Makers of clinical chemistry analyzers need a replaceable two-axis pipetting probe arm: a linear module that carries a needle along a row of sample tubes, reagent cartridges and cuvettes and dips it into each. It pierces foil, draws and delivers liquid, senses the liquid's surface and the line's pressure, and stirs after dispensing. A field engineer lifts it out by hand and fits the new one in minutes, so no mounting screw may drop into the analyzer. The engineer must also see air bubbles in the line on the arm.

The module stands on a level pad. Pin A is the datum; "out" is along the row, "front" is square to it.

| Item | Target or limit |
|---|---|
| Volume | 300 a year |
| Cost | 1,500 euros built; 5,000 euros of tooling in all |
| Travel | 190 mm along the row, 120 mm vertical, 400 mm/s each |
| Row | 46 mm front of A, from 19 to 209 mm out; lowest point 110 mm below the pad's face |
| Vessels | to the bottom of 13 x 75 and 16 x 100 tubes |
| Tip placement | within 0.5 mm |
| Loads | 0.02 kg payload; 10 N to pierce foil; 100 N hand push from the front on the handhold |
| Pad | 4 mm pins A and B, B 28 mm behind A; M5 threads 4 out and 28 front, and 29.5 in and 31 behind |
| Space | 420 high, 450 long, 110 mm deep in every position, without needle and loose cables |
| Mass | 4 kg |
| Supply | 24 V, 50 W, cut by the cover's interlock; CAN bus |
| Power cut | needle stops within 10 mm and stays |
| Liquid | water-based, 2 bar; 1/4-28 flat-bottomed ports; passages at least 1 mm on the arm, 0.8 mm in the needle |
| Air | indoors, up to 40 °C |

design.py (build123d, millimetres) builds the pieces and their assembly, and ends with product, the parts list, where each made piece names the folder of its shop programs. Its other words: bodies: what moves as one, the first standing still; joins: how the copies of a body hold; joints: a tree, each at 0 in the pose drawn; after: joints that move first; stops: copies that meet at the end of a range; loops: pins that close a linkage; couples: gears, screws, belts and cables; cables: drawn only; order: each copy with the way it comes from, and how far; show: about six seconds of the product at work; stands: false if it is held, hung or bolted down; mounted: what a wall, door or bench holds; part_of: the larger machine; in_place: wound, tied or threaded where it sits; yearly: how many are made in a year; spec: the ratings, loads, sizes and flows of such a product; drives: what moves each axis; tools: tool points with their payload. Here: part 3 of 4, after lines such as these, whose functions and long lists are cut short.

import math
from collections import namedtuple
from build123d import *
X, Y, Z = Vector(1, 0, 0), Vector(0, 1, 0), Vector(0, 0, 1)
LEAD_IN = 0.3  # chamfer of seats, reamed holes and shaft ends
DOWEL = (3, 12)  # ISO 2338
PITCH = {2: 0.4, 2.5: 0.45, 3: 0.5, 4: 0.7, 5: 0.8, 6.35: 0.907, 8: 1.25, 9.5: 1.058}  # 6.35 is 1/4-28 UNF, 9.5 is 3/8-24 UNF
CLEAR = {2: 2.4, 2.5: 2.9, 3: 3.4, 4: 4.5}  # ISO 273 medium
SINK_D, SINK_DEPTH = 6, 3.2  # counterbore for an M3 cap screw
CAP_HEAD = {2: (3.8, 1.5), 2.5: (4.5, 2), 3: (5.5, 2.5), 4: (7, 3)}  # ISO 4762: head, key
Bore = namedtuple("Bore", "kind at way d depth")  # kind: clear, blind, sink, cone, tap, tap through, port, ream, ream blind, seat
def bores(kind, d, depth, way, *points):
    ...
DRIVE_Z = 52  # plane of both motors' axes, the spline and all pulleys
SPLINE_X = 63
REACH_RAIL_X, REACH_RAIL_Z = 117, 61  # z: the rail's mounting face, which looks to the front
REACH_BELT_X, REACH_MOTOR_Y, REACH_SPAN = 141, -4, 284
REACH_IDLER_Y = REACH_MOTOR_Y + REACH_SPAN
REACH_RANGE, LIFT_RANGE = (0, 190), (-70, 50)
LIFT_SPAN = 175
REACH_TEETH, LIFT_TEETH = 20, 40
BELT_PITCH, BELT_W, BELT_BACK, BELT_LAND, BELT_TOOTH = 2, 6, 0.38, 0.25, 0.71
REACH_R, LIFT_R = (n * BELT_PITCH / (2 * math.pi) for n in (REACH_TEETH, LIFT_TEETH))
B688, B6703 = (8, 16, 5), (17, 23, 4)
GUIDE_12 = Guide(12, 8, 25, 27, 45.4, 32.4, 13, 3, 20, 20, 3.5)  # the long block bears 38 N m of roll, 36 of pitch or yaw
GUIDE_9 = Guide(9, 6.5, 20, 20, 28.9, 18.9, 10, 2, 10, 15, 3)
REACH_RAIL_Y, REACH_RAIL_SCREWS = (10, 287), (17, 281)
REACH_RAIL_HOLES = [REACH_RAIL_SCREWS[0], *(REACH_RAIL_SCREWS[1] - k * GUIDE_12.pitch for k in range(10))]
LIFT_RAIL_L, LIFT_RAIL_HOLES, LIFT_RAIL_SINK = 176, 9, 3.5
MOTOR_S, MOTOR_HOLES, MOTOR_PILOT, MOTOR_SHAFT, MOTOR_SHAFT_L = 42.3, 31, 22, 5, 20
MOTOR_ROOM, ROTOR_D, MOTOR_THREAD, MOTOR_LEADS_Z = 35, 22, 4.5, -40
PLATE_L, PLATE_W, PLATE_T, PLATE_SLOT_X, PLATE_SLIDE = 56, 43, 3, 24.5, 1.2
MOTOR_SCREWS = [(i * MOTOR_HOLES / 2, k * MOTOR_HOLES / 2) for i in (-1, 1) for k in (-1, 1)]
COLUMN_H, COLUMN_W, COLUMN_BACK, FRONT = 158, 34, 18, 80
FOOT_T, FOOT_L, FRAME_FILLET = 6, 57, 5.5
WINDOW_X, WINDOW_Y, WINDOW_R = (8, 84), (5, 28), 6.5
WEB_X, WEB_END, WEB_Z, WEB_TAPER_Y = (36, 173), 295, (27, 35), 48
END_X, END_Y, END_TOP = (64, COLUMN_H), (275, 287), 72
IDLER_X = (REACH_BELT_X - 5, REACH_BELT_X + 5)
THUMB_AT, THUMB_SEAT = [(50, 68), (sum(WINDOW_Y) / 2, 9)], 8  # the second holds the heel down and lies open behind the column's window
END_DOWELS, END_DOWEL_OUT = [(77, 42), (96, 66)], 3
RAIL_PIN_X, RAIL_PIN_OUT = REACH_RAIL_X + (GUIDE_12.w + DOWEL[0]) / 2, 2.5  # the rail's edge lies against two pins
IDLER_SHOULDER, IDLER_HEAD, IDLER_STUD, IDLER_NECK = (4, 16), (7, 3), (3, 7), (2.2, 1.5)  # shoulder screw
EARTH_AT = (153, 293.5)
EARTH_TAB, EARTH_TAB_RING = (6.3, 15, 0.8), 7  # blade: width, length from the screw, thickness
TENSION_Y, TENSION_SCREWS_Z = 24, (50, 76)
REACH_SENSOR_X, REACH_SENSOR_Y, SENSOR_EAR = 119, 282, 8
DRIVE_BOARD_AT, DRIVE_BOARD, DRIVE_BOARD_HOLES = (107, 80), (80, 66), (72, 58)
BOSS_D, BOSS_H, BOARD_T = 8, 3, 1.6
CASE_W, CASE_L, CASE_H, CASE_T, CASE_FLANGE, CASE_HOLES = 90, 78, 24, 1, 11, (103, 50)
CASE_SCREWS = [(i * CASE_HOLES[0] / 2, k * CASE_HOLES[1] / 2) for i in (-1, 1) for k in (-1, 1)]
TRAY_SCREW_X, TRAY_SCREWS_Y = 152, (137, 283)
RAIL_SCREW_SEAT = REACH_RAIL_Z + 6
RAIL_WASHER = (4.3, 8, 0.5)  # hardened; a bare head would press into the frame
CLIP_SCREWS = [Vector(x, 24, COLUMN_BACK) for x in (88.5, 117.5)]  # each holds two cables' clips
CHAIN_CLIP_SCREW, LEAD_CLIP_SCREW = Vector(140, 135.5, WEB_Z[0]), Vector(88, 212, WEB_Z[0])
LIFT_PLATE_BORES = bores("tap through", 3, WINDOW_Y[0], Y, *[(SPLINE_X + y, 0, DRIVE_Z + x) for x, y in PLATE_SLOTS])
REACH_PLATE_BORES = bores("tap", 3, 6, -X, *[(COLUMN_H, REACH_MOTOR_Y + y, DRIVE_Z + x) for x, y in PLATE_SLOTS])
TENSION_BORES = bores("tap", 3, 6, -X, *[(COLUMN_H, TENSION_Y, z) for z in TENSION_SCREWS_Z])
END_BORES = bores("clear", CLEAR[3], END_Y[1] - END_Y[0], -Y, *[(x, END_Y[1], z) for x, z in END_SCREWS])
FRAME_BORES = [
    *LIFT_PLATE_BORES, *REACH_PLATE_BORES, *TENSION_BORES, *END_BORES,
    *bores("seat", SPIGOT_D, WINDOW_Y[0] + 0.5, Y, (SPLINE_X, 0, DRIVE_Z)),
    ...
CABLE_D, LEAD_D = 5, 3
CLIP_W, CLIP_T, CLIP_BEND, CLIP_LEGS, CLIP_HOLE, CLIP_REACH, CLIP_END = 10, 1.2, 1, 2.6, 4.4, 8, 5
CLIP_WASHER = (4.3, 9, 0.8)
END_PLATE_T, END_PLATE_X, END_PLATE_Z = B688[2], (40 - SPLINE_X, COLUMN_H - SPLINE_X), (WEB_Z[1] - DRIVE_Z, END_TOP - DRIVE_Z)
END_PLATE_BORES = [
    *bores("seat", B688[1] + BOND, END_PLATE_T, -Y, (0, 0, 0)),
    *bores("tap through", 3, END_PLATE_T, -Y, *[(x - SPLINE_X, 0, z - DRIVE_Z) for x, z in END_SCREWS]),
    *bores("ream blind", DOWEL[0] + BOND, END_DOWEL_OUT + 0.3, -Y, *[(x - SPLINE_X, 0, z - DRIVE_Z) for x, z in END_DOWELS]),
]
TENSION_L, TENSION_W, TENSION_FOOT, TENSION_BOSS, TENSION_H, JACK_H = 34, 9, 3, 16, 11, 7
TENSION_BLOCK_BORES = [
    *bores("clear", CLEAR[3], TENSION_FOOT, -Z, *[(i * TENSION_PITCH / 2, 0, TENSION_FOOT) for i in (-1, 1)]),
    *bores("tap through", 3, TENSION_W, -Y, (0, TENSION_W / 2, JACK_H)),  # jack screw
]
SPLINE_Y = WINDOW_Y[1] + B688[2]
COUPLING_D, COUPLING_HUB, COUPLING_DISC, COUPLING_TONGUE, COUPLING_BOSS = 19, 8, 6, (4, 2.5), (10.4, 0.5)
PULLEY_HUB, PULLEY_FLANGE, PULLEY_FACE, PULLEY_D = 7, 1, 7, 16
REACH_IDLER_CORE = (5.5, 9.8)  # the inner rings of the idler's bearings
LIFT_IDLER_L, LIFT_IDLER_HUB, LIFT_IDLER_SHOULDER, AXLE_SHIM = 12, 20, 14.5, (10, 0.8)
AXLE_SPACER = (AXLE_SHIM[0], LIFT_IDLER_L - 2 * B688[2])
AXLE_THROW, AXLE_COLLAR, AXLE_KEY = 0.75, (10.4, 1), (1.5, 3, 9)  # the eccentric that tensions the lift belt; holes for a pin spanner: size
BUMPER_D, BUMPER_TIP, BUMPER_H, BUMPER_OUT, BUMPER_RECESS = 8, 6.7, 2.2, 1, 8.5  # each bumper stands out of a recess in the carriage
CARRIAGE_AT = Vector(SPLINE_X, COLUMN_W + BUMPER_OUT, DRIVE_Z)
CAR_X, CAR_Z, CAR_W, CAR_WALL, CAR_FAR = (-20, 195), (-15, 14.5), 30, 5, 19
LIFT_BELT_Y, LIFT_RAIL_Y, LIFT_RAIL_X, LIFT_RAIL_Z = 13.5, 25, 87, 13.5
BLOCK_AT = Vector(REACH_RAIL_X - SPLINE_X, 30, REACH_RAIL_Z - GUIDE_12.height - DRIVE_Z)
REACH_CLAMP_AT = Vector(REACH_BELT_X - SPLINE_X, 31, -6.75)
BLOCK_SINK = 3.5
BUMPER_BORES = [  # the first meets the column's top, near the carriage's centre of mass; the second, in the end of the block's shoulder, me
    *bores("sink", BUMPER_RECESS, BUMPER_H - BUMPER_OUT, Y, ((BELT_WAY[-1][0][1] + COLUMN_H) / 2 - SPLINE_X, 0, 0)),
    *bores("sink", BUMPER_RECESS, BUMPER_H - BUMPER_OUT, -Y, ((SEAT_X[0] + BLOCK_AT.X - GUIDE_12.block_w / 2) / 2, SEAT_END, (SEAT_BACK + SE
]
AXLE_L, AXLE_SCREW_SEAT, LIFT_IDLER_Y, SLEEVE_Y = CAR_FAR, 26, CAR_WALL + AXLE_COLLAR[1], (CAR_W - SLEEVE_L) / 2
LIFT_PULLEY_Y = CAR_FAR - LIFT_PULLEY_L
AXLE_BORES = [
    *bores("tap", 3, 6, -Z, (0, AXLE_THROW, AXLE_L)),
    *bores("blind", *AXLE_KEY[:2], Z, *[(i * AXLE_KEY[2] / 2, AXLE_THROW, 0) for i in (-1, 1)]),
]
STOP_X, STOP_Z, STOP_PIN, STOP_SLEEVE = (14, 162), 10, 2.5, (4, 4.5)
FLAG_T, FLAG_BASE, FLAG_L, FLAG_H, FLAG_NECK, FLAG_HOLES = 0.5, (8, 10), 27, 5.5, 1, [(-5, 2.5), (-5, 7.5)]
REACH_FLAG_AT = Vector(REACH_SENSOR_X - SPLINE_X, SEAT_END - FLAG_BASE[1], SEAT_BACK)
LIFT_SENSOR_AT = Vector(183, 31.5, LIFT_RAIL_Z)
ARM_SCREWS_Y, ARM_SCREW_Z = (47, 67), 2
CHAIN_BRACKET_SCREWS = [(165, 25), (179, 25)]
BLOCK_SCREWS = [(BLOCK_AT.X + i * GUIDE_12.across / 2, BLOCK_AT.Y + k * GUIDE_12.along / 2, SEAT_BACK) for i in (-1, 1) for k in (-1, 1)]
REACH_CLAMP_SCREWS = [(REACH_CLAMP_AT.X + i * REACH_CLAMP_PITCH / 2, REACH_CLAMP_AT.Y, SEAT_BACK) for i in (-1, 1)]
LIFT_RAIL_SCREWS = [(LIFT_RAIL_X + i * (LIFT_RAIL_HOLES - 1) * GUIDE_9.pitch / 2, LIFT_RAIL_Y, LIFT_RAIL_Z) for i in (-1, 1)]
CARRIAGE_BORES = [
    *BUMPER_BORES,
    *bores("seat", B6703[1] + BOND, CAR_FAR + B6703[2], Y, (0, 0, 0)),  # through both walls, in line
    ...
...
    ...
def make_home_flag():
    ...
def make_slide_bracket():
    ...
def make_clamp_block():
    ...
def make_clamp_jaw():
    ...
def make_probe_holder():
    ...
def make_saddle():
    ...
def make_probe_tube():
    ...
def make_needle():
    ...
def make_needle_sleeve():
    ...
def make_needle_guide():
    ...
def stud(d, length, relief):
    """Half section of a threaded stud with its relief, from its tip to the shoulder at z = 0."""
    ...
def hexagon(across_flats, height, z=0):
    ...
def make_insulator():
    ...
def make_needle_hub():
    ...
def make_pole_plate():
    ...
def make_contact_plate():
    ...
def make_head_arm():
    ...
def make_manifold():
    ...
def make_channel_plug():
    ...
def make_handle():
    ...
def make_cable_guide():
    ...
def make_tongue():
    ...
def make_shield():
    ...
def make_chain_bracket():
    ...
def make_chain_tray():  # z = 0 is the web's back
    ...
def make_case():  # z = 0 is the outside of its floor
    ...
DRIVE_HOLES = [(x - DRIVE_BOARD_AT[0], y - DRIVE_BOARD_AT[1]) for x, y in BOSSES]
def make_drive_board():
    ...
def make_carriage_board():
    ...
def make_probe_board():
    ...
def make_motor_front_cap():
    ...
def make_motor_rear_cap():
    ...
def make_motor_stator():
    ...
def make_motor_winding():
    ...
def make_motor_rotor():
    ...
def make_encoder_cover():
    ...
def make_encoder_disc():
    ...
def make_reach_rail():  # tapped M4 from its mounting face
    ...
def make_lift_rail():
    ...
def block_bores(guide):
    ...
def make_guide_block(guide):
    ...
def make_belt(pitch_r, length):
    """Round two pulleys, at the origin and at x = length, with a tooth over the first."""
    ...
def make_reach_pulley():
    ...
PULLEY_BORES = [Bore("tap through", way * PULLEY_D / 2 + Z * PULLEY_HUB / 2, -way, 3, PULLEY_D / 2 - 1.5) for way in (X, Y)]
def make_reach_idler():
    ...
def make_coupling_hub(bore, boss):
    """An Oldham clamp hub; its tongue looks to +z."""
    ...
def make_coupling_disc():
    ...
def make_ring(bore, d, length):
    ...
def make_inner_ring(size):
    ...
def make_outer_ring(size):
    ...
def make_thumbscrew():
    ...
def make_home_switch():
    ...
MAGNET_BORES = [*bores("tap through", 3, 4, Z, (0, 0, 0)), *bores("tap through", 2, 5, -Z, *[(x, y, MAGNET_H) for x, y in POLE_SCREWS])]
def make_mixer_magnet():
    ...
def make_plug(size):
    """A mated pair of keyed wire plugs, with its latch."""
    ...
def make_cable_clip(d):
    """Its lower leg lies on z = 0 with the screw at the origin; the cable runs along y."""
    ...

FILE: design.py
def make_solder_tag():
    with BuildPart() as tag:
        with BuildSketch():
            Circle(TAG_RING / 2)
            with Locations((TAG_TAIL[1] / 2, 0)):
                SlotOverall(*TAG_TAIL[::-1])
            Circle(TAG_HOLE / 2, mode=Mode.SUBTRACT)
            with Locations((TAG_EYE[1], 0)):
                Circle(TAG_EYE[0] / 2, mode=Mode.SUBTRACT)
        extrude(amount=TAG_T)
    return tag.part


def make_earth_tab():
    width, length, t = EARTH_TAB
    with BuildPart() as tab:
        with BuildSketch() as blade:
            Circle(EARTH_TAB_RING / 2)
            Rectangle(length, width, align=(Align.MIN, Align.CENTER))
            fillet(blade.vertices().group_by(Axis.X)[-1], 1)
            Circle(CLEAR[3] / 2, mode=Mode.SUBTRACT)
        extrude(amount=t)
    return tab.part


def make_fitting():
    d, h = FITTING_HEAD
    with BuildPart() as fitting:
        add(turned([(FLUID_BORE, -PORT_DEPTH), (5, -PORT_DEPTH), (5, 0.5 - PORT_THREAD), (PORT_D, 0.5 - PORT_THREAD), (PORT_D, FITTING_NECK), (d, FITTING_NECK), (d, FITTING_NECK + h), (FLUID_TUBE, FITTING_NECK + h), (FLUID_TUBE, 0), (FLUID_BORE, 0)]))
        with BuildSketch(Plane.XY.offset(FITTING_NECK)):
            with PolarLocations(d / 2, FITTING_FLUTES):
                Circle(0.4)
        extrude(amount=h, mode=Mode.SUBTRACT)
    return fitting.part


UNION_PORTS = [Bore("port", Z * z, way, PORT_D, PORT_THREAD) for z, way in ((UNION_HEX[1], -Z), (-UNION[1], Z))]


def make_union():
    with BuildPart() as union:
        hexagon(*UNION_HEX)
        rod((0, 0, 0), -Z, *UNION)
        rod((0, 0, 0), -Z, FLUID_BORE, UNION[1], Mode.SUBTRACT)
        drill(UNION_PORTS)
    return union.part


def make_union_nut():
    with BuildPart() as nut:
        hexagon(*UNION_HEX)
        rod((0, 0, 0), Z, UNION[0], UNION_HEX[1], Mode.SUBTRACT)
    return nut.part


def make_insert():
    (d, length), (flange, t) = INSERT, INSERT_FLANGE
    return turned([(HUB_THREAD, -length), (d, -length), (d, 0), (flange, 0), (flange, t), (HUB_THREAD, t)])


def make_o_ring(bore, cord):
    with BuildPart() as ring:
        Torus((bore + cord) / 2, cord / 2)
    return ring.part


def make_transducer():
    with BuildPart() as transducer:
        with BuildSketch():
            RegularPolygon(TRANSDUCER[0] / 2, 6)
        extrude(amount=4)
        rod((0, 0, 4), Z, TRANSDUCER[0] - 2, TRANSDUCER[1] - 4)
        rod((0, 0, 0), -Z, *TRANSDUCER_STUD)
    return transducer.part


def chain_body(x0, x1, eye, pin):
    """A length of chain: eye is the x of the joint with outer cheeks, pin that with inner cheeks and studs. It bends toward -y."""
    h, w, room, lean = LINK_H / 2, LINK_W / 2, LINK_ROOM[0] / 2, LINK_H / 2 * math.tan(math.radians(LINK_BEND / 2)) + 0.1
    split = (w + room) / 2
    with BuildPart() as link:
        extrude(outline([(x0 + 0.1, h), (x0 + 0.1, 0), (x0 + lean, -h), (x1 - lean, -h), (x1 - 0.1, 0), (x1 - 0.1, h)]), amount=w, both=True)
        span((x0, x1), about(0, LINK_ROOM[1]), (-room, room), mode=Mode.SUBTRACT)
        if eye is not None:
            rod((eye, 0, -split - 0.1), Z, 2 * LINK_DISC + 0.3, 2 * split + 0.2, Mode.SUBTRACT)
            for k in (-1, 1):
                rod((eye, 0, k * w), -k * Z, 2 * LINK_DISC, w - split - 0.1)
            rod((eye, 0, -w), Z, LINK_PIN + 0.1, LINK_W, Mode.SUBTRACT)
        if pin is not None:
            for k in (-1, 1):
                rod((pin, 0, k * (split - 0.1)), k * Z, 2 * LINK_DISC + 0.3, w, Mode.SUBTRACT)
                rod((pin, 0, k * room), k * Z, 2 * LINK_DISC, split - 0.1 - room)
                rod((pin, 0, k * room), k * Z, LINK_PIN, w - room - 0.2)
    return link.part


def make_chain_link():
    return chain_body(0, LINK_PITCH, 0, LINK_PITCH)


def chain_end_bores(way):
    return bores("tap through", 3, CHAIN_END_BASE, -Y, *[(way * s, CHAIN_FOOT, 0) for s in CHAIN_SCREWS])


def make_chain_end(way):
    """way: -1 for the fixed end, which lies behind its pin; 1 for the moving end."""
    with BuildPart() as end:
        add(chain_body(0, CHAIN_END_L, 0, None) if way > 0 else chain_body(-CHAIN_END_L, 0, None, 0))
        span((way * (LINK_DISC + 1), way * (CHAIN_END_L - 0.1)), (CHAIN_FOOT - CHAIN_END_BASE, CHAIN_FOOT), about(0, LINK_W))
        drill(chain_end_bores(way))
    return end.part


def key_socket(top, key, depth):
    with BuildSketch(Plane.XY.offset(top)) as socket:
        RegularPolygon(key / 2, 6, major_radius=False)
    extrude(socket.sketch, amount=-depth, mode=Mode.SUBTRACT)


def shank(d, length):
    return [(0, -length), (0.76 * d, -length), (d, 0.12 * d - length)]


def make_cap_screw(d, length):  # ISO 4762
    head, key = CAP_HEAD[d]
    with BuildPart() as screw:
        add(turned([*shank(d, length), (d, 0), (head, 0), (head, 0.9 * d), (head - 0.2 * d, d), (0, d)]))
        key_socket(d, key, 0.55 * d)
    return screw.part


def make_button_screw(length):  # ISO 7380 M3
    with BuildPart() as screw:
        with BuildSketch(Plane.XZ):
            with BuildLine():
                Polyline((1.15, 1.65), (0, 1.65), *[(d / 2, z) for d, z in shank(3, length)], (1.5, 0), (2.85, 0), (2.85, 0.25))
                RadiusArc((2.85, 0.25), (1.15, 1.65), -3.2)
            make_face()
        revolve(axis=Axis.Z)
        key_socket(1.65, 2, 1)
    return screw.part


def make_countersunk_screw(length):  # ISO 10642 M3
    with BuildPart() as screw:
        add(turned([*shank(3, length), (3, -1.86), (6.72, 0), (0, 0)]))
        key_socket(0, 2, 1.3)
    return screw.part


def make_set_screw(length):  # ISO 4026 M3
    with BuildPart() as screw:
        add(turned([*shank(3, length), (3, 0), (0, 0)]))
        key_socket(0, 1.5, 0.39 * length)
    return screw.part


def make_shoulder_screw():
    (d, length), (head, h) = IDLER_SHOULDER, IDLER_HEAD
    with BuildPart() as screw:
        add(turned([(0, -IDLER_STUD[1]), *stud(*IDLER_STUD, IDLER_NECK), (d, 0), (d, length), (head, length), (head, length + h - LEAD_IN), (head - 2 * LEAD_IN, length + h), (0, length + h)]))
        key_socket(length + h, 2, 1.5)
    return screw.part


def make_dowel(d, length):  # ISO 2338
    return turned([(0, 0), (0.8 * d, 0), (d, 0.1 * d), (d, length - 0.1 * d), (0.8 * d, length), (0, length)])


def make_bumper():
    return turned([(0, -BUMPER_H), (BUMPER_TIP, -BUMPER_H), (BUMPER_D, 0), (0, 0)])

def make_thermal_pad():
    with BuildPart() as pad:
        with BuildSketch():
            Rectangle(THERMAL_PAD_S, THERMAL_PAD_S)
        extrude(amount=-BOSS_H)
    return pad.part


def make_standoff():
    with BuildPart() as standoff:
        hexagon(5.5, STANDOFF_L)
        rod((0, 0, 0), -Z, 3, STANDOFF_STUD)
        rod((0, 0, STANDOFF_L), -Z, 3, STANDOFF_STUD + 1, Mode.SUBTRACT)
    return standoff.part


# ================================================================ places
def place(at, z_dir=Z, x_dir=None):
    return Plane(at, x_dir=x_dir, z_dir=z_dir).location


def over(listed, grip):
    """Where screws bear that go into these holes through grip."""
    return [place(b.at - b.way * grip, -b.way) for b in listed]


CARRIAGE, SLIDE, HEAD = Pos(CARRIAGE_AT), Pos(SLIDE_AT), Pos(HEAD_AT)
REACH_MOTOR = place((COLUMN_H + PLATE_T, REACH_MOTOR_Y, DRIVE_Z), -X, Z)
LIFT_MOTOR = place((SPLINE_X, -PLATE_T, DRIVE_Z), Y, -Z)
MOTORS = (REACH_MOTOR, LIFT_MOTOR)
REACH_PULLEY = place((REACH_BELT_X + PULLEY_HUB + PULLEY_FLANGE + PULLEY_FACE / 2, REACH_MOTOR_Y, DRIVE_Z), -X, Z)
REACH_IDLER = place((REACH_BELT_X, REACH_IDLER_Y, DRIVE_Z), X, Z)
TENSION = place((COLUMN_H, TENSION_Y, sum(TENSION_SCREWS_Z) / 2), X, -Z)
COUPLING_Y = WINDOW_Y[1] - COUPLING_BOSS[1] - COUPLING_HUB
CASE = Pos(*DRIVE_BOARD_AT, WEB_Z[0] - CASE_H)
DRIVE_BOARD_PLACE = place((*DRIVE_BOARD_AT, WEB_Z[0] - BOSS_H), -Z, X)
PROBE_BOARD_PLACE = SLIDE * place(PROBE_BOARD_AT, -Y, X)
CARRIAGE_BOARD_PLACE = HEAD * place(CARRIAGE_BOARD_AT, X, Y)
FLAGS = (CARRIAGE * Pos(REACH_FLAG_AT), SLIDE * Pos(LIFT_FLAG_AT) * Rot(0, 0, -90))
SWITCHES = (Pos(REACH_SENSOR_X, REACH_SENSOR_Y, WEB_Z[1]), CARRIAGE * Pos(LIFT_SENSOR_AT) * Rot(0, 0, -90))
CLIPS = [clip for at in CLIP_SCREWS for clip in (place(at, -Z, -X), place(at - Z * CLIP_LEGS, -Z, X))] + [place(CHAIN_CLIP_SCREW, -Z, Y)]
LEAD_CLIP = place(LEAD_CLIP_SCREW, -Z, -X)
UNION_PLACE = place(UNION_AT, Y, X)
CHAIN_ENDS = (Pos(CHAIN_PINS[0]) * Rot(0, 0, LINK_HEADINGS[0]), Pos(CHAIN_PINS[-1]) * Rot(0, 0, LINK_HEADINGS[-1]))


def on_spline(y):
    return place((SPLINE_X, y, DRIVE_Z), Y, X)


def in_carriage(x, y, z=0):
    return CARRIAGE * place((x, y, z), Y, X)


def on_probe(x):
    return SLIDE * place((x, PROBE_Y, PROBE_Z), X, Y)


FITTINGS = (HEAD * place(OUTLET.at, X), on_probe(HUB_PORT_X), HEAD * place(INLET.at, X), UNION_PLACE * Pos(UNION_PORTS[0].at))
SOLDER_TAG = on_probe(TAG_X) * Rot(0, 0, TAG_TURN)

if __name__ == "__main__":
    front_cap, rear_cap, stator, winding, rotor = make_motor_front_cap(), make_motor_rear_cap(), make_motor_stator(), make_motor_winding(), make_motor_rotor()
    encoder_cover, encoder_disc, link, flag, switch = make_encoder_cover(), make_encoder_disc(), make_chain_link(), make_home_flag(), make_home_switch()
    thumbscrew, bumper, standoff, inline_plug, supply_plug = make_thumbscrew(), make_bumper(), make_standoff(), make_plug(INLINE_PLUG), make_plug(SUPPLY_PLUG)
    inner, outer = ({size: make(size) for size in (B688, B6703)} for make in (make_inner_ring, make_outer_ring))
    cap = {size: make_cap_screw(*size) for size in ((2, 5), (2.5, 6), (2.5, 8), (2.5, 12), (3, 5), (3, 6), (3, 8), (3, 10), (3, 12), (3, 16), (3, 25), (4, 8), (4, 12))}
    button = {length: make_button_screw(length) for length in (5, 6, 8)}
    countersunk, clip, washer, rail_washer, dowel = make_countersunk_screw(6), make_cable_clip(CABLE_D), make_ring(*CLIP_WASHER), make_ring(*RAIL_WASHER), make_dowel(*DOWEL)
    fitting, needle_guide, channel_plug = make_fitting(), make_needle_guide(), make_channel_plug()
    manifold_sleeve, manifold_washer, thermal_pad = make_ring(*MANIFOLD_SLEEVE), make_ring(*MANIFOLD_WASHER), make_thermal_pad()
    set_screw = {length: make_set_screw(length) for length in (5, 10)}
    stop_pin, stop_sleeve, holder_pin = make_dowel(STOP_PIN, 10), make_ring(STOP_PIN, *STOP_SLEEVE), make_dowel(*HOLDER_PIN)
    spline_bearings = [on_spline(WINDOW_Y[1]), on_spline(END_Y[0] - END_PLATE_T)]
    sleeve_bearings = [in_carriage(0, y) for y in (CAR_WALL - B6703[2], CAR_FAR)]
    lift_idler_bearings = [in_carriage(LIFT_SPAN, y) for y in (LIFT_IDLER_Y, LIFT_IDLER_Y + LIFT_IDLER_L - B688[2])]
    assembly = Compound(children=[
        Pos(0, 0, 0) * make_frame(),  # Frame-1
        *[place((FOOT_T, y, z), X) * thumbscrew for y, z in THUMB_AT],  # Thumbscrew
        Pos(SPLINE_X, END_Y[0], DRIVE_Z) * make_end_plate(),  # End plate-1
        *[at * cap[3, 16] for at in over(END_BORES, 0)],  # End plate screw
        *[place((x, END_Y[0] - END_DOWEL_OUT, z), Y) * dowel for x, z in END_DOWELS],  # End plate pin
        Pos(*EARTH_AT, END_TOP) * Rot(0, 0, 90) * make_earth_tab(),  # Earth tab-1
        Pos(*EARTH_AT, END_TOP + EARTH_TAB[2]) * button[6],  # Earth screw-1
        REACH_MOTOR * make_motor_plate(),  # Motor plate-1
        LIFT_MOTOR * make_lift_motor_plate(),  # Lift motor plate-1
        *[at * front_cap for at in MOTORS],  # Motor front cap
        *[at * stator for at in MOTORS],  # Motor stator
        *[at * winding for at in MOTORS],  # Motor winding
        *[at * rear_cap for at in MOTORS],  # Motor rear cap
        *[at * rotor for at in MOTORS],  # Motor rotor
        *[at * encoder_cover for at in MOTORS],  # Encoder cover
        *[at * encoder_disc for at in MOTORS],  # Encoder disc
        *[at * Pos(x, y, PLATE_T) * countersunk for at in MOTORS for x, y in MOTOR_SCREWS],  # Motor screw
        *[at * cap[3, 8] for at in over(REACH_PLATE_BORES + LIFT_PLATE_BORES, PLATE_T)],  # Motor plate screw
        TENSION * make_tension_block(),  # Tension block-1
        *[at * cap[3, 8] for at in over(TENSION_BORES, TENSION_FOOT)],  # Tension block screw
        place((COLUMN_H + JACK_H, REACH_MOTOR_Y + MOTOR_S / 2 + 10, sum(TENSION_SCREWS_Z) / 2), Y) * set_screw[10],  # Jack screw-1
        REACH_PULLEY * make_reach_pulley(),  # Reach pulley-1
        *[REACH_PULLEY * at * set_screw[5] for b, flat in zip(PULLEY_BORES, (0.5, 0)) for at in over([b], 5 - flat - (PULLEY_D - MOTOR_SHAFT) / 2)],  # Pulley set screw
        place((REACH_BELT_X, REACH_MOTOR_Y, DRIVE_Z), X, Y) * make_belt(REACH_R, REACH_SPAN),  # Reach belt-1
        REACH_IDLER * make_reach_idler(),  # Reach idler-1
        REACH_IDLER * Pos(0, 0, -REACH_IDLER_CORE[1] / 2) * make_ring(IDLER_SHOULDER[0], *REACH_IDLER_CORE),  # Reach idler inner ring-1
        place((IDLER_X[0], REACH_IDLER_Y, DRIVE_Z), X) * make_shoulder_screw(),  # Reach idler axle-1
        *[Pos(RAIL_PIN_X, y, REACH_RAIL_Z - RAIL_PIN_OUT) * dowel for y in REACH_RAIL_SCREWS],  # Rail pin
        place((REACH_RAIL_X, REACH_RAIL_Y[0], REACH_RAIL_Z), -Z, Y) * make_reach_rail(),  # Reach rail-1
        *[Pos(REACH_RAIL_X, y, RAIL_SCREW_SEAT) * rail_washer for y in REACH_RAIL_SCREWS],  # Rail washer
        *[Pos(REACH_RAIL_X, y, RAIL_SCREW_SEAT + RAIL_WASHER[2]) * cap[4, 12] for y in REACH_RAIL_SCREWS],  # Reach rail screw
        on_spline(SPLINE_Y) * make_spline_shaft(),  # Spline shaft-1
        *[at * inner[B688] for at in spline_bearings],  # Spline inner ring
        *[at * outer[B688] for at in spline_bearings],  # Spline outer ring
        on_spline(COUPLING_Y - COUPLING_DISC) * Rot(0, 0, -90) * make_coupling_hub(MOTOR_SHAFT, False),  # Coupling motor hub-1
        on_spline(COUPLING_Y - COUPLING_DISC) * Rot(0, 0, -90) * make_coupling_disc(),  # Coupling disc-1
        on_spline(COUPLING_Y) * Rot(180, 0, 0) * make_coupling_hub(B688[0], True),  # Coupling spline hub-1
        *[at * switch for at in SWITCHES],  # Home switch
        *[at * Pos(0, SENSOR_EAR, SENSOR_BASE) * button[6] for at in SWITCHES],  # Switch screw
        DRIVE_BOARD_PLACE * make_drive_board(),  # Drive board-1
        *[DRIVE_BOARD_PLACE * Pos(*at) * thermal_pad for at in DRIVERS.values()],  # Thermal pad
        *[DRIVE_BOARD_PLACE * Pos(x, y, BOARD_T) * button[6] for x, y in DRIVE_HOLES],  # Drive board screw
        CASE * make_case(),  # Case-1
        *[CASE * place((x, y, CASE_H - CASE_T), -Z) * button[5] for x, y in CASE_SCREWS],  # Case screw
        Pos(0, 0, WEB_Z[0]) * make_chain_tray(),  # Chain tray-1
        *[place((TRAY_SCREW_X, y, WEB_Z[0] - SHEET_T), -Z) * button[5] for y in TRAY_SCREWS_Y],  # Tray screw
        *[at * clip for at in CLIPS],  # Cable clip
        LEAD_CLIP * make_cable_clip(LEAD_D),  # Lead clip-1
        *[at * Pos(0, 0, CLIP_LEGS) * washer for at in (*CLIPS[1::2], CLIPS[-1], LEAD_CLIP)],  # Clip washer
        *[at * Pos(0, 0, CLIP_LEGS + CLIP_WASHER[2]) * cap[4, 12] for at in CLIPS[1::2]],  # Clip screw
        *[at * Pos(0, 0, CLIP_LEGS + CLIP_WASHER[2]) * cap[4, 8] for at in (CLIPS[-1], LEAD_CLIP)],  # Short clip screw
        UNION_PLACE * make_union(),  # Pump union-1
        UNION_PLACE * Pos(0, 0, -SHEET_T - UNION_HEX[1]) * make_union_nut(),  # Union nut-1
        *[Pos(at) * inline_plug for at in INLINE_AT],  # Inline plug
        *[Pos(at) * supply_plug for at in SUPPLY_AT],  # Supply plug
        CHAIN_ENDS[0] * make_chain_end(-1),  # Chain fixed end-1
        *[Pos(pin) * Rot(0, 0, heading) * link for pin, heading in zip(CHAIN_PINS, LINK_HEADINGS)],  # Chain link
        CHAIN_ENDS[1] * make_chain_end(1),  # Chain moving end-1
        *[end * at * button[5] for end, way in zip(CHAIN_ENDS, (-1, 1)) for at in over(chain_end_bores(way), SHEET_T)],  # Chain screw
        CARRIAGE * make_carriage(),  # Carriage-1
        place((REACH_RAIL_X, CARRIAGE_AT.Y + BLOCK_AT.Y, REACH_RAIL_Z), -Z, Y) * make_guide_block(GUIDE_12),  # Reach block-1
        *[CARRIAGE * place(Vector(p) + Z * BLOCK_SINK, -Z) * cap[3, 5] for p in BLOCK_SCREWS],  # Reach block screw
        CARRIAGE * Pos(REACH_CLAMP_AT) * make_reach_clamp(),  # Reach clamp-1
        *[CARRIAGE * place(p, -Z) * cap[2.5, 8] for p in REACH_CLAMP_SCREWS],  # Reach clamp screw
        *[CARRIAGE * place(b.at + b.way * b.depth, b.way) * bumper for b in BUMPER_BORES],  # Bumper
        *[at * flag for at in FLAGS],  # Home flag
        *[at * place((x, y, -FLAG_T), -Z) * cap[2, 5] for at in FLAGS for x, y in FLAG_HOLES],  # Flag screw
        in_carriage(0, SLEEVE_Y) * make_spline_sleeve(),  # Spline sleeve-1
        in_carriage(0, LIFT_PULLEY_Y) * make_lift_pulley(),  # Lift pulley-1
        *[at * inner[B6703] for at in sleeve_bearings],  # Sleeve inner ring
        *[at * outer[B6703] for at in sleeve_bearings],  # Sleeve outer ring
        in_carriage(LIFT_SPAN, LIFT_IDLER_Y) * make_lift_idler(),  # Lift idler-1
        *[at * inner[B688] for at in lift_idler_bearings],  # Lift idler inner ring
        *[at * outer[B688] for at in lift_idler_bearings],  # Lift idler outer ring
        in_carriage(LIFT_SPAN, 0) * make_lift_idler_axle(),  # Lift idler axle-1
        in_carriage(LIFT_SPAN, LIFT_IDLER_Y + LIFT_IDLER_L) * make_ring(B688[0], *AXLE_SHIM),  # Axle shim-1
        in_carriage(LIFT_SPAN, LIFT_IDLER_Y + B688[2]) * make_ring(B688[0], *AXLE_SPACER),  # Axle spacer-1
        in_carriage(LIFT_SPAN, AXLE_SCREW_SEAT, -AXLE_THROW) * cap[3, 12],  # Axle screw-1
        in_carriage(0, LIFT_BELT_Y) * make_belt(LIFT_R, LIFT_SPAN),  # Lift belt-1
        *[in_carriage(x, 0, STOP_Z) * stop_pin for x in STOP_X],  # Stop pin
        *[in_carriage(x, CAR_WALL, STOP_Z) * stop_sleeve for x in STOP_X],  # Stop sleeve
        CARRIAGE * Pos(LIFT_RAIL_X, LIFT_RAIL_Y, LIFT_RAIL_Z) * make_lift_rail(),  # Lift rail-1
        *[CARRIAGE * Pos(p) * Pos(0, 0, GUIDE_9.h - LIFT_RAIL_SINK) * cap[3, 8] for p in LIFT_RAIL_SCREWS],  # Lift rail screw
        CARRIAGE * make_chain_bracket(),  # Chain bracket-1
        *[CARRIAGE * place((x, y, CAR_Z[0] - SHEET_T), -Z) * button[5] for x, y in CHAIN_BRACKET_SCREWS],  # Chain bracket screw
        HEAD * make_head_arm(),  # Head arm-1
        *[HEAD * place((ARM_T - SINK_DEPTH, y, ARM_SCREW_Z), X) * cap[3, 6] for y in ARM_SCREWS_Y],  # Head arm screw
        HEAD * make_tongue(),  # Tongue-1
        *[HEAD * place(Vector(p) - Z * SHEET_T, -Z) * cap[2.5, 6] for p in TONGUE_SCREWS],  # Tongue screw
        HEAD * make_cable_guide(),  # Cable guide-1
        *[CARRIAGE_BOARD_PLACE * Pos(x, y, -STANDOFF_L) * standoff for x, y in CARRIAGE_BOARD_HOLES],  # Standoff
        CARRIAGE_BOARD_PLACE * make_carriage_board(),  # Carriage board-1
        *[CARRIAGE_BOARD_PLACE * Pos(x, y, BOARD_T) * button[6] for x, y in CARRIAGE_BOARD_HOLES],  # Carriage board screw
        HEAD * make_shield(),  # Shield-1
        *[HEAD * place((POST_X[0] - SHIELD_T, y, z), -X) * button[6] for y, z in SHIELD_SCREWS],  # Shield screw
        HEAD * make_manifold(),  # Manifold-1
        *[at * fitting for at in FITTINGS],  # Tube fitting
        *[HEAD * place(seat.at + seat.way * (seat.depth - CHANNEL_PLUG[1]), seat.way) * channel_plug for seat in PLUG_SEATS],  # Channel plug
        HEAD * place((TRANSDUCER_X, INLET_Y, POST_TOP), -Z) * make_transducer(),  # Pressure transducer-1
        Pos(RIBBON_PLUG_AT) * make_plug(RIBBON_PLUG),  # Ribbon plug-1
        HEAD * make_handle(),  # Handle-1
        *[HEAD * Pos(x, y, POST_TOP) * manifold_sleeve for x, y in MANIFOLD_SCREWS],  # Manifold sleeve
        *[HEAD * Pos(x, y, MANIFOLD_SEAT) * manifold_washer for x, y in MANIFOLD_SCREWS],  # Manifold washer
        *[HEAD * Pos(x, y, MANIFOLD_SEAT + MANIFOLD_WASHER[2]) * cap[3, 25] for x, y in MANIFOLD_SCREWS],  # Manifold screw
        *[HEAD * place((x, POST_Y[0] - HANDLE_FLANGE, z), -Y) * button[8] for x, z in HANDLE_SCREWS],  # Handle screw
        SLIDE * Pos(0, 0, -GUIDE_9.height) * make_guide_block(GUIDE_9),  # Lift block-1
        SLIDE * make_slide_bracket(),  # Slide bracket-1
        SLIDE * Pos(*LIFT_BLOCK_SCREWS[0][:2], HOLDER_FOOT[2]) * cap[3, 12],  # Bracket screw-1
        *[SLIDE * Pos(Vector(p) - Z * SINK_DEPTH) * cap[3, 5] for p in LIFT_BLOCK_SCREWS[1:]],  # Sunk bracket screw
        *[SLIDE * Pos(x, y, HOLDER_PIN_Z) * holder_pin for x, y in HOLDER_PINS],  # Holder pin
        SLIDE * make_clamp_block(),  # Clamp block-1
        SLIDE * make_clamp_jaw(),  # Clamp jaw-1
        SLIDE * Pos(*JAW_SCREW, 0) * cap[2.5, 12],  # Jaw screw-1
        *[SLIDE * Pos(x, y, BRACKET_T) * cap[3, 10] for x, y in CLAMP_SCREWS],  # Clamp block screw
        SLIDE * make_probe_holder(),  # Probe holder-1
        SLIDE * Pos(*HOLDER_SCREW, HOLDER_TOP - HOLDER_SINK) * cap[3, 10],  # Holder screw-1
        on_probe(SADDLE_X[1] - TUBE_L) * make_probe_tube(),  # Probe tube-1
        SLIDE * make_saddle(),  # Saddle-1
        *[SLIDE * Pos(x, y, SADDLE_SEAT) * cap[2.5, 12] for x, y in SADDLE_SCREWS[:2]],  # Long saddle screw
        *[SLIDE * Pos(x, y, SADDLE_SEAT) * cap[2.5, 8] for x, y in SADDLE_SCREWS[2:]],  # Saddle screw
        *[on_probe(SADDLE_X[1] - depth) * needle_guide for depth in (GUIDE_L + NEEDLE_RING_ROOM, TUBE_L)],  # Needle guide
        on_probe(SADDLE_X[1] - NEEDLE_RING_ROOM + NEEDLE_RING[1] / 2) * make_o_ring(*NEEDLE_RING),  # Needle ring-1
        on_probe(HOLDER_END) * make_insulator(),  # Insulator-1
        on_probe(HOLDER_END + INSULATOR_TOP) * make_insert(),  # Hub insert-1
        SOLDER_TAG * make_solder_tag(),  # Solder tag-1
        on_probe(TAG_X + TAG_T) * make_needle_hub(),  # Needle hub-1
        on_probe(NEEDLE_X[0]) * make_needle(),  # Needle-1
        on_probe(ARMATURE_X[0]) * make_needle_sleeve(),  # Needle sleeve-1
        SLIDE * Pos(0, 0, HOLDER_LEDGE[2]) * make_contact_plate(),  # Contact plate-1
        *[SLIDE * Pos(x, y, HOLDER_LEDGE[2] + CONTACT_T) * cap[2, 5] for x, y in CONTACT_SCREWS],  # Contact screw
        SLIDE * Pos(MAGNET_AT) * make_mixer_magnet(),  # Mixer magnet-1
        SLIDE * place((MAGNET_AT.X, MAGNET_AT.Y, 0), -Z) * countersunk,  # Magnet screw-1
        SLIDE * Pos(MAGNET_AT + Z * MAGNET_H) * make_pole_plate(),  # Pole plate-1
        *[SLIDE * Pos(MAGNET_AT + Vector(x, y, MAGNET_H + POLE_T)) * cap[2, 5] for x, y in POLE_SCREWS],  # Pole screw
        SLIDE * Pos(MAGNET_PLUG_AT) * make_plug(MAGNET_PLUG),  # Magnet plug-1
        PROBE_BOARD_PLACE * make_probe_board(),  # Probe board-1
        *[SLIDE * at * cap[2, 5] for at in over(PROBE_BOARD_BORES, BOARD_T)],  # Probe board screw
    ])


# ================================================================ product
def copies(name, *numbers):
    """Copies 1 to n of a piece, or from the first to the second number."""
    first, last = numbers if len(numbers) == 2 else (1, *(numbers or (1,)))
    return [f"{name}-{k}" for k in range(first, last + 1)]


def made(name, material, finish, listed=(), **more):
    return {name: {"folder": name.lower().replace(" ", "_"), "material": material, "finish": finish, **({"threads": threads(listed)} if threads(listed) else {}), **more}}


def unit(bought, material, finish, grams, listed=(), **more):
    return {"bought": bought, "material": material, "finish": finish, "grams": grams, **({"threads": threads(listed)} if listed else {}), **more}


def male(d, start, end):
    return [{"male": True, "d": d, "pitch": PITCH[d], "from": [0, 0, start], "to": [0, 0, end]}]


def put(names, way, travel, **more):
    return {"put": [names] if isinstance(names, str) else names, "from": way, "travel": travel, **more}


def bearing(name, k):
    return [f"{name} inner ring-{k}", f"{name} outer ring-{k}"]


def cable(d, finish, *runs):
    """runs: (body, point, point, ...); at each point the cable heads from the point before to the one after."""
    stations = [(body, Vector(p)) for body, *points in runs for p in points]
    points = [p for _, p in stations]
    ways = [(b - a).normalized() for a, b in zip(points[:1] + points, points[1:] + points[-1:])]
    return {"d": d, "finish": finish, "through": [[body, p, way] for (body, p), way in zip(stations, ways)]}


def strands(d, colours, across, *runs):
    """Wires that lie side by side."""
    shifts = [across * d * (k - (len(colours) - 1) / 2) for k in range(len(colours))]
    return [cable(d, f"{colour} plastic", *[(body, *[Vector(p) + shift for p in points]) for body, *points in runs]) for colour, shift in zip(colours, shifts)]


def socket(board, at, height):
    return (board * Pos(*at, BOARD_T + height)).position


def drive_plug(name):
    """The mouth of one of the drive board's sockets, which look out over its edges, and a point before it."""
    u, v = DRIVE_SOCKETS[name]
    return [socket(DRIVE_BOARD_PLACE, (u, v + math.copysign(out, v)), 2.5) for out in (3, 8)]


def in_clip(clip, way=-Y, d=CABLE_D):
    middle = (clip * Pos(-CLIP_REACH - d / 2, 0, d / 2 + CLIP_T)).position
    return [middle + way * s for s in (-CLIP_W / 2, 0, CLIP_W / 2)]


def in_chain(z):
    """The runs of a cable or tube from the chain's fixed end to its moving end."""
    links = [(name, (a + b) / 2 + Z * z) for name, a, b in zip(LINKS, CHAIN_PINS, CHAIN_PINS[1:])]
    return [("frame", CHAIN_PINS[0] - Y * CHAIN_END_L + Z * z), *links, ("carriage", CHAIN_PINS[-1] - Y * CHAIN_END_L + Z * z)]


def from_fitting(k):
    """Where a tube ends in one of the fittings, where it leaves the head, and a point straight on."""
    return [(FITTINGS[k] * Pos(0, 0, out)).position for out in (0, FITTING_NECK + FITTING_HEAD[1], 2 * FITTING_NECK + FITTING_HEAD[1])]


def plunge(to, seconds):
    return {"move": {"lift": to}, "seconds": seconds}


def travel(start, end):
    """The carriage runs out or back; for every two pitches that it goes, the chain's bend rolls on by one link."""
    way = 1 if end > start else -1
    return [{"move": {"reach": 2 * n * LINK_PITCH, **{name: ([0] * n + LINK_TURNS)[k] - LINK_TURNS[k] for k, name in enumerate(LINKS) if k not in FREE_LINKS}}, "seconds": 0.2, "steady": True}
            for n in range(start + way, end + way, way)]


def motor(k):
    return [f"{name}-{k}" for name in ("Motor front cap", "Motor stator", "Motor winding", "Motor rear cap", "Motor rotor", "Encoder cover", "Encoder disc")]


ALU, SHEET_ALU, BLACK, GOLD, DARK_RED = "aluminium 6061-T6", "aluminium 5052-H32", "#1f1d1b anodised aluminium", "#b8aa68 anodised aluminium", "#312123 anodised aluminium"
STEPPER = "NEMA 17 stepper motor 42 x 44.5, D shaft 5, 0.42 N m, 1.7 A, with 1000-line optical encoder"
REACH_GUIDE = "profile rail and carriage miniature 12, long, rail tapped M4, 277 long, 3.72 kN"
LIFT_GUIDE = "profile rail and carriage miniature 9, standard, 176 long, 1.86 kN"
IDLER = "toothed idler GT2, 20 teeth, 6 mm belt, on two ball bearings, bore 4"
COUPLING = "Oldham coupling 19 x 22, clamp hubs, bores 5 and 8, 1.7 N m"
CHAIN = "cable chain 16 x 12.5, pitch 13, radius 38, 22 links, end brackets with M3 brass inserts"

SCREWS = {  # set in a medium threadlocker, but for those that pass the acrylic manifold
    "ISO4762 M2x5": ["Flag screw", "Contact screw", "Pole screw", "Probe board screw"],
    "ISO4762 M2.5x6": ["Tongue screw"], "ISO4762 M2.5x8": ["Reach clamp screw"], "ISO4762 M2.5x12": ["Jaw screw", "Long saddle screw"],
    "ISO4762 M3x5": ["Reach block screw", "Sunk bracket screw"],
    "ISO4762 M3x6": ["Head arm screw"],  # they end inside the carriage's top wall, under which the lift belt runs
    "ISO4762 M3x8": ["Motor plate screw", "Tension block screw", "Lift rail screw"],
    "ISO4762 M3x10": ["Clamp block screw", "Holder screw"], "ISO4762 M3x12": ["Axle screw", "Bracket screw"], "ISO4762 M3x16": ["End plate screw"], "ISO4762 M3x25": ["Manifold screw"],
    "ISO4762 M4x8": ["Short clip screw"], "ISO4762 M4x12": ["Clip screw"], "ISO7089 M3": ["Manifold washer"], "ISO7089 M4": ["Clip washer"],
    "ISO7380 M3x5": ["Chain screw", "Case screw", "Tray screw", "Chain bracket screw"],
    "ISO7380 M3x6": ["Earth screw", "Switch screw", "Drive board screw", "Carriage board screw", "Shield screw"],
    "ISO10642 M3x6": ["Magnet screw", "Motor screw"],
    "ISO4026 M3x5": ["Pulley set screw"], "ISO4026 M3x10": ["Jack screw"],
    "ISO2338 2.5x10": ["Stop pin", "Holder pin"], "ISO2338 3x12": ["Rail pin", "End plate pin"],
}
LINKS = [f"link {k + 1}" for k in range(len(LINK_HEADINGS))]
LINK_TURNS = [b - a for a, b in zip(LINK_HEADINGS[:1] + LINK_HEADINGS, LINK_HEADINGS)]
FREE_LINKS = (0, 1, 2, 11, 20, 21)  # these keep their angle while the carriage runs
MOTOR_WIRES, ENCODER_WIRES, RIBBON_WIRES = ["orange", "blue", "yellow", "red"], ["orange", "yellow", "grey", "blue"], ["black"] * 4 + ["#8a2420"]
REACH_FEED, LIFT_FEED = REACH_TEETH * BELT_PITCH / 360, LIFT_TEETH * BELT_PITCH / 360  # mm a degree

product = {
    "name": "Two-axis pipetting probe arm",
    "yearly": 300,
    "part_of": "clinical chemistry analyzer",
    "stands": False,
    "mounted": ["Frame-1"],
    "pieces": {
        **made("Frame", ALU, BLACK, FRAME_BORES),
        **made("End plate", ALU, "#847c4c anodised aluminium", END_PLATE_BORES),
        **made("Motor plate", ALU, GOLD),
        **made("Lift motor plate", ALU, GOLD),
        **made("Tension block", ALU, DARK_RED, TENSION_BLOCK_BORES),
        **made("Spline shaft", ALU, BLACK),
        **made("Carriage", ALU, BLACK, CARRIAGE_BORES),
        **made("Spline sleeve", "acetal (POM)", "#55654a plastic"),
        **made("Lift pulley", ALU, "aluminium"),
        **made("Lift idler", ALU, "aluminium"),
        **made("Lift idler axle", ALU, "aluminium", AXLE_BORES),
        **made("Reach clamp", ALU, BLACK, REACH_CLAMP_BORES),
        **made("Home flag", "stainless steel 304", "stainless steel"),
        **made("Slide bracket", ALU, DARK_RED, SLIDE_BRACKET_BORES),
        **made("Clamp block", ALU, BLACK, CLAMP_BLOCK_BORES),
        **made("Clamp jaw", ALU, BLACK, CLAMP_JAW_BORES),
        **made("Probe holder", ALU, DARK_RED, HOLDER_BORES),
        **made("Saddle", ALU, BLACK),
        **made("Probe tube", "stainless steel 304", "blackened steel"),  # not magnetic; earthed through its bare seat in the holder
        **made("Needle", "stainless steel 316", "stainless steel"),  # hard-drawn; it runs right through the hub, and is all the metal that the sample wets
        **made("Needle sleeve", "stainless steel 430", "stainless steel"),  # magnetic, for the mixer
        **made("Needle hub", "stainless steel 316", "stainless steel", threads=threads([HUB_PORT]) + male(HUB_THREAD, -HUB_RELIEF[1], -HUB_STUD)),
        **made("Needle guide", "acetal (POM)", "#c8b48c plastic"),
        **made("Insulator", "acetal (POM)", "black plastic", threads=male(INSULATOR[0], -INSULATOR_RELIEF[1], -INSULATOR[1])),
        **made("Pole plate", "steel DC01", "nickel"),
        **made("Contact plate", "stainless steel 304", "stainless steel"),
        **made("Head arm", ALU, BLACK, HEAD_ARM_BORES),
        **made("Manifold", "acrylic", "clear", MANIFOLD_BORES),
        **made("Channel plug", "acrylic", "clear"),
        **made("Handle", "PA12", "#24262a plastic"),
        **made("Cable guide", SHEET_ALU, BLACK),
        **made("Tongue", "spring steel", "#312123 paint"),
        **made("Shield", SHEET_ALU, BLACK),
        **made("Chain bracket", SHEET_ALU, BLACK),
        **made("Chain tray", SHEET_ALU, BLACK),
        **made("Case", SHEET_ALU, "aluminium"),
        **made("Drive board", "FR4", "green plastic"),
        **made("Carriage board", "FR4", "green plastic"),
        **made("Probe board", "FR4", "green plastic"),
        "Motor front cap": unit(STEPPER, "die-cast aluminium", "aluminium", 33, bores("tap through", 3, MOTOR_THREAD, -Z, *MOTOR_SCREWS)),
        "Motor stator": unit(STEPPER, "laminated steel", "#45423c paint", 165),
        "Motor winding": unit(STEPPER, "copper", "copper", 40),
        "Motor rear cap": unit(STEPPER, "die-cast aluminium", "aluminium", 42),
        "Motor rotor": unit(STEPPER, "steel", "ground steel", 75),
        "Encoder cover": unit(STEPPER, "PC", "black plastic", 14),
        "Encoder disc": unit(STEPPER, "aluminium", "aluminium", 2),
        "Reach rail": unit(REACH_GUIDE, "bearing steel", "ground steel", 180, bores("tap through", 4, GUIDE_12.h, Z, *[(y - REACH_RAIL_Y[0], 0, 0) for y in REACH_RAIL_HOLES])),
        "Reach block": unit(REACH_GUIDE, "bearing steel", "ground steel", 54, block_bores(GUIDE_12)),
        "Lift rail": unit(LIFT_GUIDE, "bearing steel", "ground steel", 67),
        "Lift block": unit(LIFT_GUIDE, "bearing steel", "ground steel", 16, block_bores(GUIDE_9)),
        # The jack screw sets the reach belt to 13 N a run (74 Hz, plucked), as its pulley hangs on the motor's own bearings; the eccentric sets the lift belt to 16 N
        # Each belt is an open length whose ends meet in its clamp; it is drawn closed and stands still
        "Reach belt": unit("timing belt round-tooth 2 mm, 6 wide, open, 608 long", "rubber", "black rubber", 4.5, flexible=True),
        "Lift belt": unit("timing belt round-tooth 2 mm, 6 wide, open, 430 long", "rubber", "black rubber", 3.2, flexible=True),
        "Reach pulley": unit("timing pulley GT2, 20 teeth, 6 mm belt, bore 5", "aluminium 6061", "aluminium", 6, PULLEY_BORES),
        "Reach idler": unit(IDLER, "aluminium 6061", "aluminium", 3),
        "Reach idler inner ring": unit(IDLER, "bearing steel", "ground steel", 1),
        "Reach idler axle": unit("shoulder screw 4 x 16, M3, 12.9", "alloy steel 12.9", "blackened steel", 2.7, threads=male(IDLER_STUD[0], -IDLER_NECK[1], -IDLER_STUD[1])),
        "Coupling motor hub": unit(COUPLING, "aluminium", "aluminium", 6),
        "Coupling disc": unit(COUPLING, "acetal (POM)", "black plastic", 1.5),
        "Coupling spline hub": unit(COUPLING, "aluminium", "aluminium", 5.5),
        "Thumbscrew": unit("captive panel screw M5, knurled knob 16, press-in", "stainless steel 303", "stainless steel", 29),
        **{f"{name} {ring} ring": {"bought": "BEARING 688"} for name in ("Spline", "Lift idler") for ring in ("inner", "outer")},
        **{f"Sleeve {ring} ring": unit("thin section ball bearing 6703 ZZ, 17 x 23 x 4", "bearing steel", "ground steel", 2) for ring in ("inner", "outer")},
        "Manifold sleeve": unit("spacer sleeve 3.2 x 4.5 x 15", "stainless steel 304", "stainless steel", 0.9),
        "Needle ring": {"bought": "ORING 3x1.5", "material": "rubber EPDM"},
        "Hub insert": unit("flanged press-in insert M5, knurled, 6.5 x 7", "brass", "brass", 1.1, bores("tap through", HUB_THREAD, INSERT[1] + INSERT_FLANGE[1], -Z, (0, 0, INSERT_FLANGE[1]))),
        "Axle spacer": unit("spacer ring 8 x 10 x 2", "stainless steel 304", "stainless steel", 0.4),
        "Axle shim": unit("shim ring 8 x 10 x 0.8", "stainless steel 304", "stainless steel", 0.2),
        "Stop sleeve": unit("polyurethane bumper sleeve, bore 2.2, 4 x 4.5 on its pin", "rubber", "black rubber", 0.1),
        "Bumper": {"bought": "FOOT 8x2.2"},
        "Thermal pad": unit("soft silicone thermal gap pad 15 x 15 x 3.5, 5 W/mK, one side adhesive", "silicone", "grey rubber", 2.5),
        "Home switch": unit("slotted optical switch 5 V, slot 3, beam 5.5 high, with leads", "PC", "black plastic", 1.5),
        "Chain link": unit(CHAIN, "PA6-GF30", "#242220 plastic", 1.2),
        "Chain fixed end": unit(CHAIN, "PA6-GF30", "#242220 plastic", 2.5, chain_end_bores(-1)),
        "Chain moving end": unit(CHAIN, "PA6-GF30", "#242220 plastic", 2.5, chain_end_bores(1)),
        "Standoff": unit("hexagon spacer M3, 14 long with a stud of 6, nickel-plated", "brass", "nickel", 3,
                         threads=male(3, 0, -STANDOFF_STUD) + threads(bores("tap", 3, STANDOFF_STUD + 1, -Z, (0, 0, STANDOFF_L)))),
        "Tube fitting": unit("flangeless tube fitting 1/4-28 with ferrule, PEEK", "PEEK", "black plastic", 1, threads=male(PORT_D, FITTING_NECK, 0.5 - PORT_THREAD)),
        "Pump union": unit("bulkhead union 1/4-28 flat-bottomed, body 3/8-24, PEEK", "PEEK", "#c8b48c plastic", 2, threads=threads(UNION_PORTS) + male(UNION[0], 0, -UNION[1])),
        "Union nut": unit("thin nut 3/8-24", "stainless steel 304", "stainless steel", 2.4, bores("tap through", UNION[0], UNION_HEX[1], Z, (0, 0, 0))),
        "Pressure transducer": unit("miniature pressure transducer 5 V, 2 bar, flush diaphragm in an M4 stud with face seal", "stainless steel 316", "blackened steel", 6, threads=male(TRANSDUCER_STUD[0], 0, -TRANSDUCER_STUD[1])),
        "Mixer magnet": unit("electromagnet 24 V 2.4 W with side pole", "steel", "blackened steel", 14, MAGNET_BORES),
        "Solder tag": unit("solder tag M5, straight", "brass", "tin", 0.2),
        "Earth tab": unit("blade tab 6.3 x 0.8, straight, for an M3 screw", "brass", "tin", 0.7),
        "Rail washer": unit("hardened washer M4, 8 outside, 0.5 thick, 300 HV", "steel", "blackened steel", 0.1),
        "Cable clip": unit("nylon P-clip 5 mm, 10 wide, M4, black", "PA6", "black plastic", 0.6, flexible=True),
        "Lead clip": unit("nylon P-clip 3 mm, 10 wide, M4, black", "PA6", "black plastic", 0.5, flexible=True),
        "Ribbon plug": unit("wire plug and socket, 5 poles, latched, 1 A", "PA6", "black plastic", 1.2),
        "Magnet plug": unit("wire plug and socket, 2 poles, latched, 2 A", "PA6", "#3a3230 plastic", 1.2),
        "Supply plug": unit("wire plug, 3 poles, keyed and latched, 3 mm pitch, 5 A", "PA6", "#e6dfc0 plastic", 2),
        "Inline plug": unit("wire plug and socket, 8 poles, latched, 3 mm pitch, 5 A", "PA6", "black plastic", 4),
        **{name: {"bought": size, "finish": "stainless steel"} for size, names in SCREWS.items() for name in names},
        "Saddle screw": {"bought": "ISO4762 M2.5x8", "finish": "blackened steel"},
        "Handle screw": {"bought": "ISO7380 M3x8", "finish": "blackened steel"},
        "Reach rail screw": {"bought": "ISO4762 M4x12", "material": "alloy steel 12.9", "finish": "blackened steel"},  # tightened to 5 kN
    },
    "bodies": {
        "frame": ["Frame-1"],
        "reach rotor": ["Motor rotor-1", "Encoder disc-1", "Reach pulley-1", *copies("Pulley set screw", 2)],
        "reach idler": ["Reach idler-1"],
        "spline": ["Motor rotor-2", "Encoder disc-2", "Coupling motor hub-1", "Coupling disc-1", "Coupling spline hub-1", "Spline shaft-1", *copies("Spline inner ring", 2)],
        "carriage": [
            "Carriage-1", "Reach block-1", *copies("Reach block screw", 4), "Reach clamp-1", *copies("Reach clamp screw", 2), *copies("Bumper", 2), "Home flag-1", *copies("Flag screw", 2),
            *copies("Sleeve outer ring", 2), "Lift idler axle-1", "Axle spacer-1", "Axle shim-1", "Axle screw-1", *copies("Lift idler inner ring", 2),
            "Lift belt-1", *copies("Stop pin", 2), *copies("Stop sleeve", 2), "Lift rail-1", *copies("Lift rail screw", 2),
            "Home switch-2", "Switch screw-2", "Chain bracket-1", *copies("Chain bracket screw", 2), "Chain moving end-1", *copies("Chain screw", 3, 4),
            "Head arm-1", *copies("Head arm screw", 2), "Tongue-1", *copies("Tongue screw", 2), "Cable guide-1", *copies("Standoff", 2), "Carriage board-1", *copies("Carriage board screw", 2), "Shield-1", *copies("Shield screw", 2),
            "Manifold-1", "Tube fitting-1", "Tube fitting-3", *copies("Channel plug", 2), "Pressure transducer-1", "Ribbon plug-1", "Handle-1",
            *copies("Manifold sleeve", 2), *copies("Manifold washer", 2), *copies("Manifold screw", 2), *copies("Handle screw", 2)],
        "sleeve": ["Spline sleeve-1", "Lift pulley-1", *copies("Sleeve inner ring", 2)],
        "lift idler": ["Lift idler-1", *copies("Lift idler outer ring", 2)],
        "slide": [
            "Lift block-1", "Slide bracket-1", "Bracket screw-1", *copies("Sunk bracket screw", 3), *copies("Holder pin", 2), "Clamp block-1", "Clamp jaw-1", "Jaw screw-1", *copies("Clamp block screw", 2),
            "Home flag-2", *copies("Flag screw", 3, 4), "Probe holder-1", "Holder screw-1", "Probe tube-1", "Saddle-1", *copies("Long saddle screw", 2), *copies("Saddle screw", 4),
            *copies("Needle guide", 2), "Needle ring-1", "Insulator-1", "Hub insert-1", "Solder tag-1", "Needle hub-1", "Needle-1", "Needle sleeve-1", "Tube fitting-2", "Contact plate-1", *copies("Contact screw", 2),
            "Mixer magnet-1", "Magnet screw-1", "Pole plate-1", *copies("Pole screw", 2), "Magnet plug-1", "Probe board-1", *copies("Probe board screw", 2)],
        **{name: [f"Chain link-{k + 1}"] for k, name in enumerate(LINKS)},
    },
    # Glue is a low-strength retaining compound on bearings, the bumpers' own adhesive, epoxy in the needle's sleeve and solvent cement in the manifold; the weld is a laser's.
    # The spline's near bearing is clamped by the coupling and its far one floats in the end plate, so the shaft draws out once the coupling is eased.
    "joins": [
        *[[name, "Frame-1", "press"] for name in (*copies("Thumbscrew", 2), *copies("Rail pin", 2), *copies("End plate pin", 2))],
        ["Spline outer ring-1", "Frame-1", "glue"], ["Spline inner ring-2", "Spline shaft-1", "glue"],
        ["Coupling motor hub-1", "Motor rotor-2", "clamp"], ["Coupling spline hub-1", "Spline shaft-1", "clamp"],
        *[[name, "Lift idler-1", "glue"] for name in copies("Lift idler outer ring", 2)],
        *[[name, "Carriage-1", "press"] for name in copies("Stop pin", 2)],
        *[[f"Stop sleeve-{k}", f"Stop pin-{k}", "press"] for k in (1, 2)],
        *[[name, "Carriage-1", "glue"] for name in (*copies("Sleeve outer ring", 2), *copies("Bumper", 2))],
        *[[name, "Slide bracket-1", "press"] for name in copies("Holder pin", 2)],
        *[[name, "Probe tube-1", "press"] for name in copies("Needle guide", 2)],
        ["Saddle-1", "Probe tube-1", "clamp"], ["Hub insert-1", "Insulator-1", "press"], ["Needle-1", "Needle hub-1", "weld"], ["Needle sleeve-1", "Needle-1", "glue"],
        *[[name, "Manifold-1", "glue"] for name in copies("Channel plug", 2)],
        *[[name, "Drive board-1", "glue"] for name in copies("Thermal pad", 2)],  # by the pads' adhesive side, so that they come off with the board
    ],
    "joints": [
        {"name": "reach", "type": "slide", "on": "frame", "moves": "carriage", "at": CARRIAGE_AT + BLOCK_AT, "axis": Y, "range": REACH_RANGE},
        {"name": "lift", "type": "slide", "on": "carriage", "moves": "slide", "at": SLIDE_AT, "axis": X, "range": LIFT_RANGE},
        {"name": "reach rotor", "type": "hinge", "on": "frame", "moves": "reach rotor", "at": REACH_PULLEY.position, "axis": X},
        {"name": "reach idler", "type": "hinge", "on": "frame", "moves": "reach idler", "at": REACH_IDLER.position, "axis": X},
        {"name": "spline", "type": "hinge", "on": "frame", "moves": "spline", "at": on_spline(SPLINE_Y).position, "axis": Y},
        {"name": "sleeve", "type": "hinge", "on": "carriage", "moves": "sleeve", "at": in_carriage(0, LIFT_BELT_Y).position, "axis": Y},
        {"name": "lift idler", "type": "hinge", "on": "carriage", "moves": "lift idler", "at": in_carriage(LIFT_SPAN, LIFT_BELT_Y).position, "axis": Y},
        # The chain's hinges are limp: the tray and the links' own stops guide them. Here each has the range that its stops leave
        *[{"name": name, "type": "hinge", "on": on, "moves": name, "at": pin, "axis": Z, "range": [-LINK_BEND - turn - LINK_PLAY, -turn + LINK_PLAY],
           "after": {"reach": 0, **({on_tray: 0 for on_tray in LINKS[:3]} if turn > -LINK_BEND and name not in LINKS[:3] else {})}}  # the motor holds the carriage, the tray the first links
          for name, on, pin, turn in zip(LINKS, ["frame", *LINKS], CHAIN_PINS, LINK_TURNS)],
    ],
    "loops": [{"between": [LINKS[-1], "carriage"], "at": CHAIN_PINS[-1], "axis": Z}],
    "stops": [
        {"joint": "reach", "at": REACH_RANGE[0], "between": ["Bumper-1", "Frame-1"]}, {"joint": "reach", "at": REACH_RANGE[1], "between": ["Bumper-2", "End plate-1"]},
        *[{"joint": "lift", "at": at, "between": ["Clamp jaw-1", sleeve]} for at, sleeve in zip(LIFT_RANGE, copies("Stop sleeve", 2))],
    ],
    "couples": [
        {"follows": "reach rotor", "drive": "reach", "ratio": 1 / REACH_FEED, "between": ["Reach pulley-1", "Reach clamp-1"], "belt": "Reach belt-1"},
        {"follows": "reach idler", "drive": "reach rotor", "between": ["Reach idler-1", "Reach pulley-1"], "belt": "Reach belt-1"},
        {"follows": "sleeve", "drive": "lift", "ratio": 1 / LIFT_FEED, "between": ["Lift pulley-1", "Clamp jaw-1"], "belt": "Lift belt-1"},
        {"follows": "lift idler", "drive": "sleeve", "between": ["Lift idler-1", "Lift pulley-1"], "belt": "Lift belt-1"},
        {"follows": "spline", "drive": "sleeve", "ratio": 1, "between": ["Spline shaft-1", "Spline sleeve-1"]},
    ],
    # The slide's weight, 22 mN m at the spline, is more than the drag of its shielded bearings, belt and guide, about 12: it keeps the spline's flanks on one side.
    # Without current relays short both motors' coils. The lift's stop a plunge in about 5 mm; then that drag and 22 mN m of detent hold the slide.
    "drives": [
        {"joint": "reach", "by": ["Motor stator-1", "Motor rotor-1"], "rated": 26, "peak": 60, "speed": 400},
        {"joint": "lift", "by": ["Motor stator-2", "Motor rotor-2"], "rated": 16, "peak": 32, "speed": 400},
    ],
    "tools": [{"on": "Needle-1", "at": on_probe(NEEDLE_X[0]).position, "payload_kg": 0.02}],
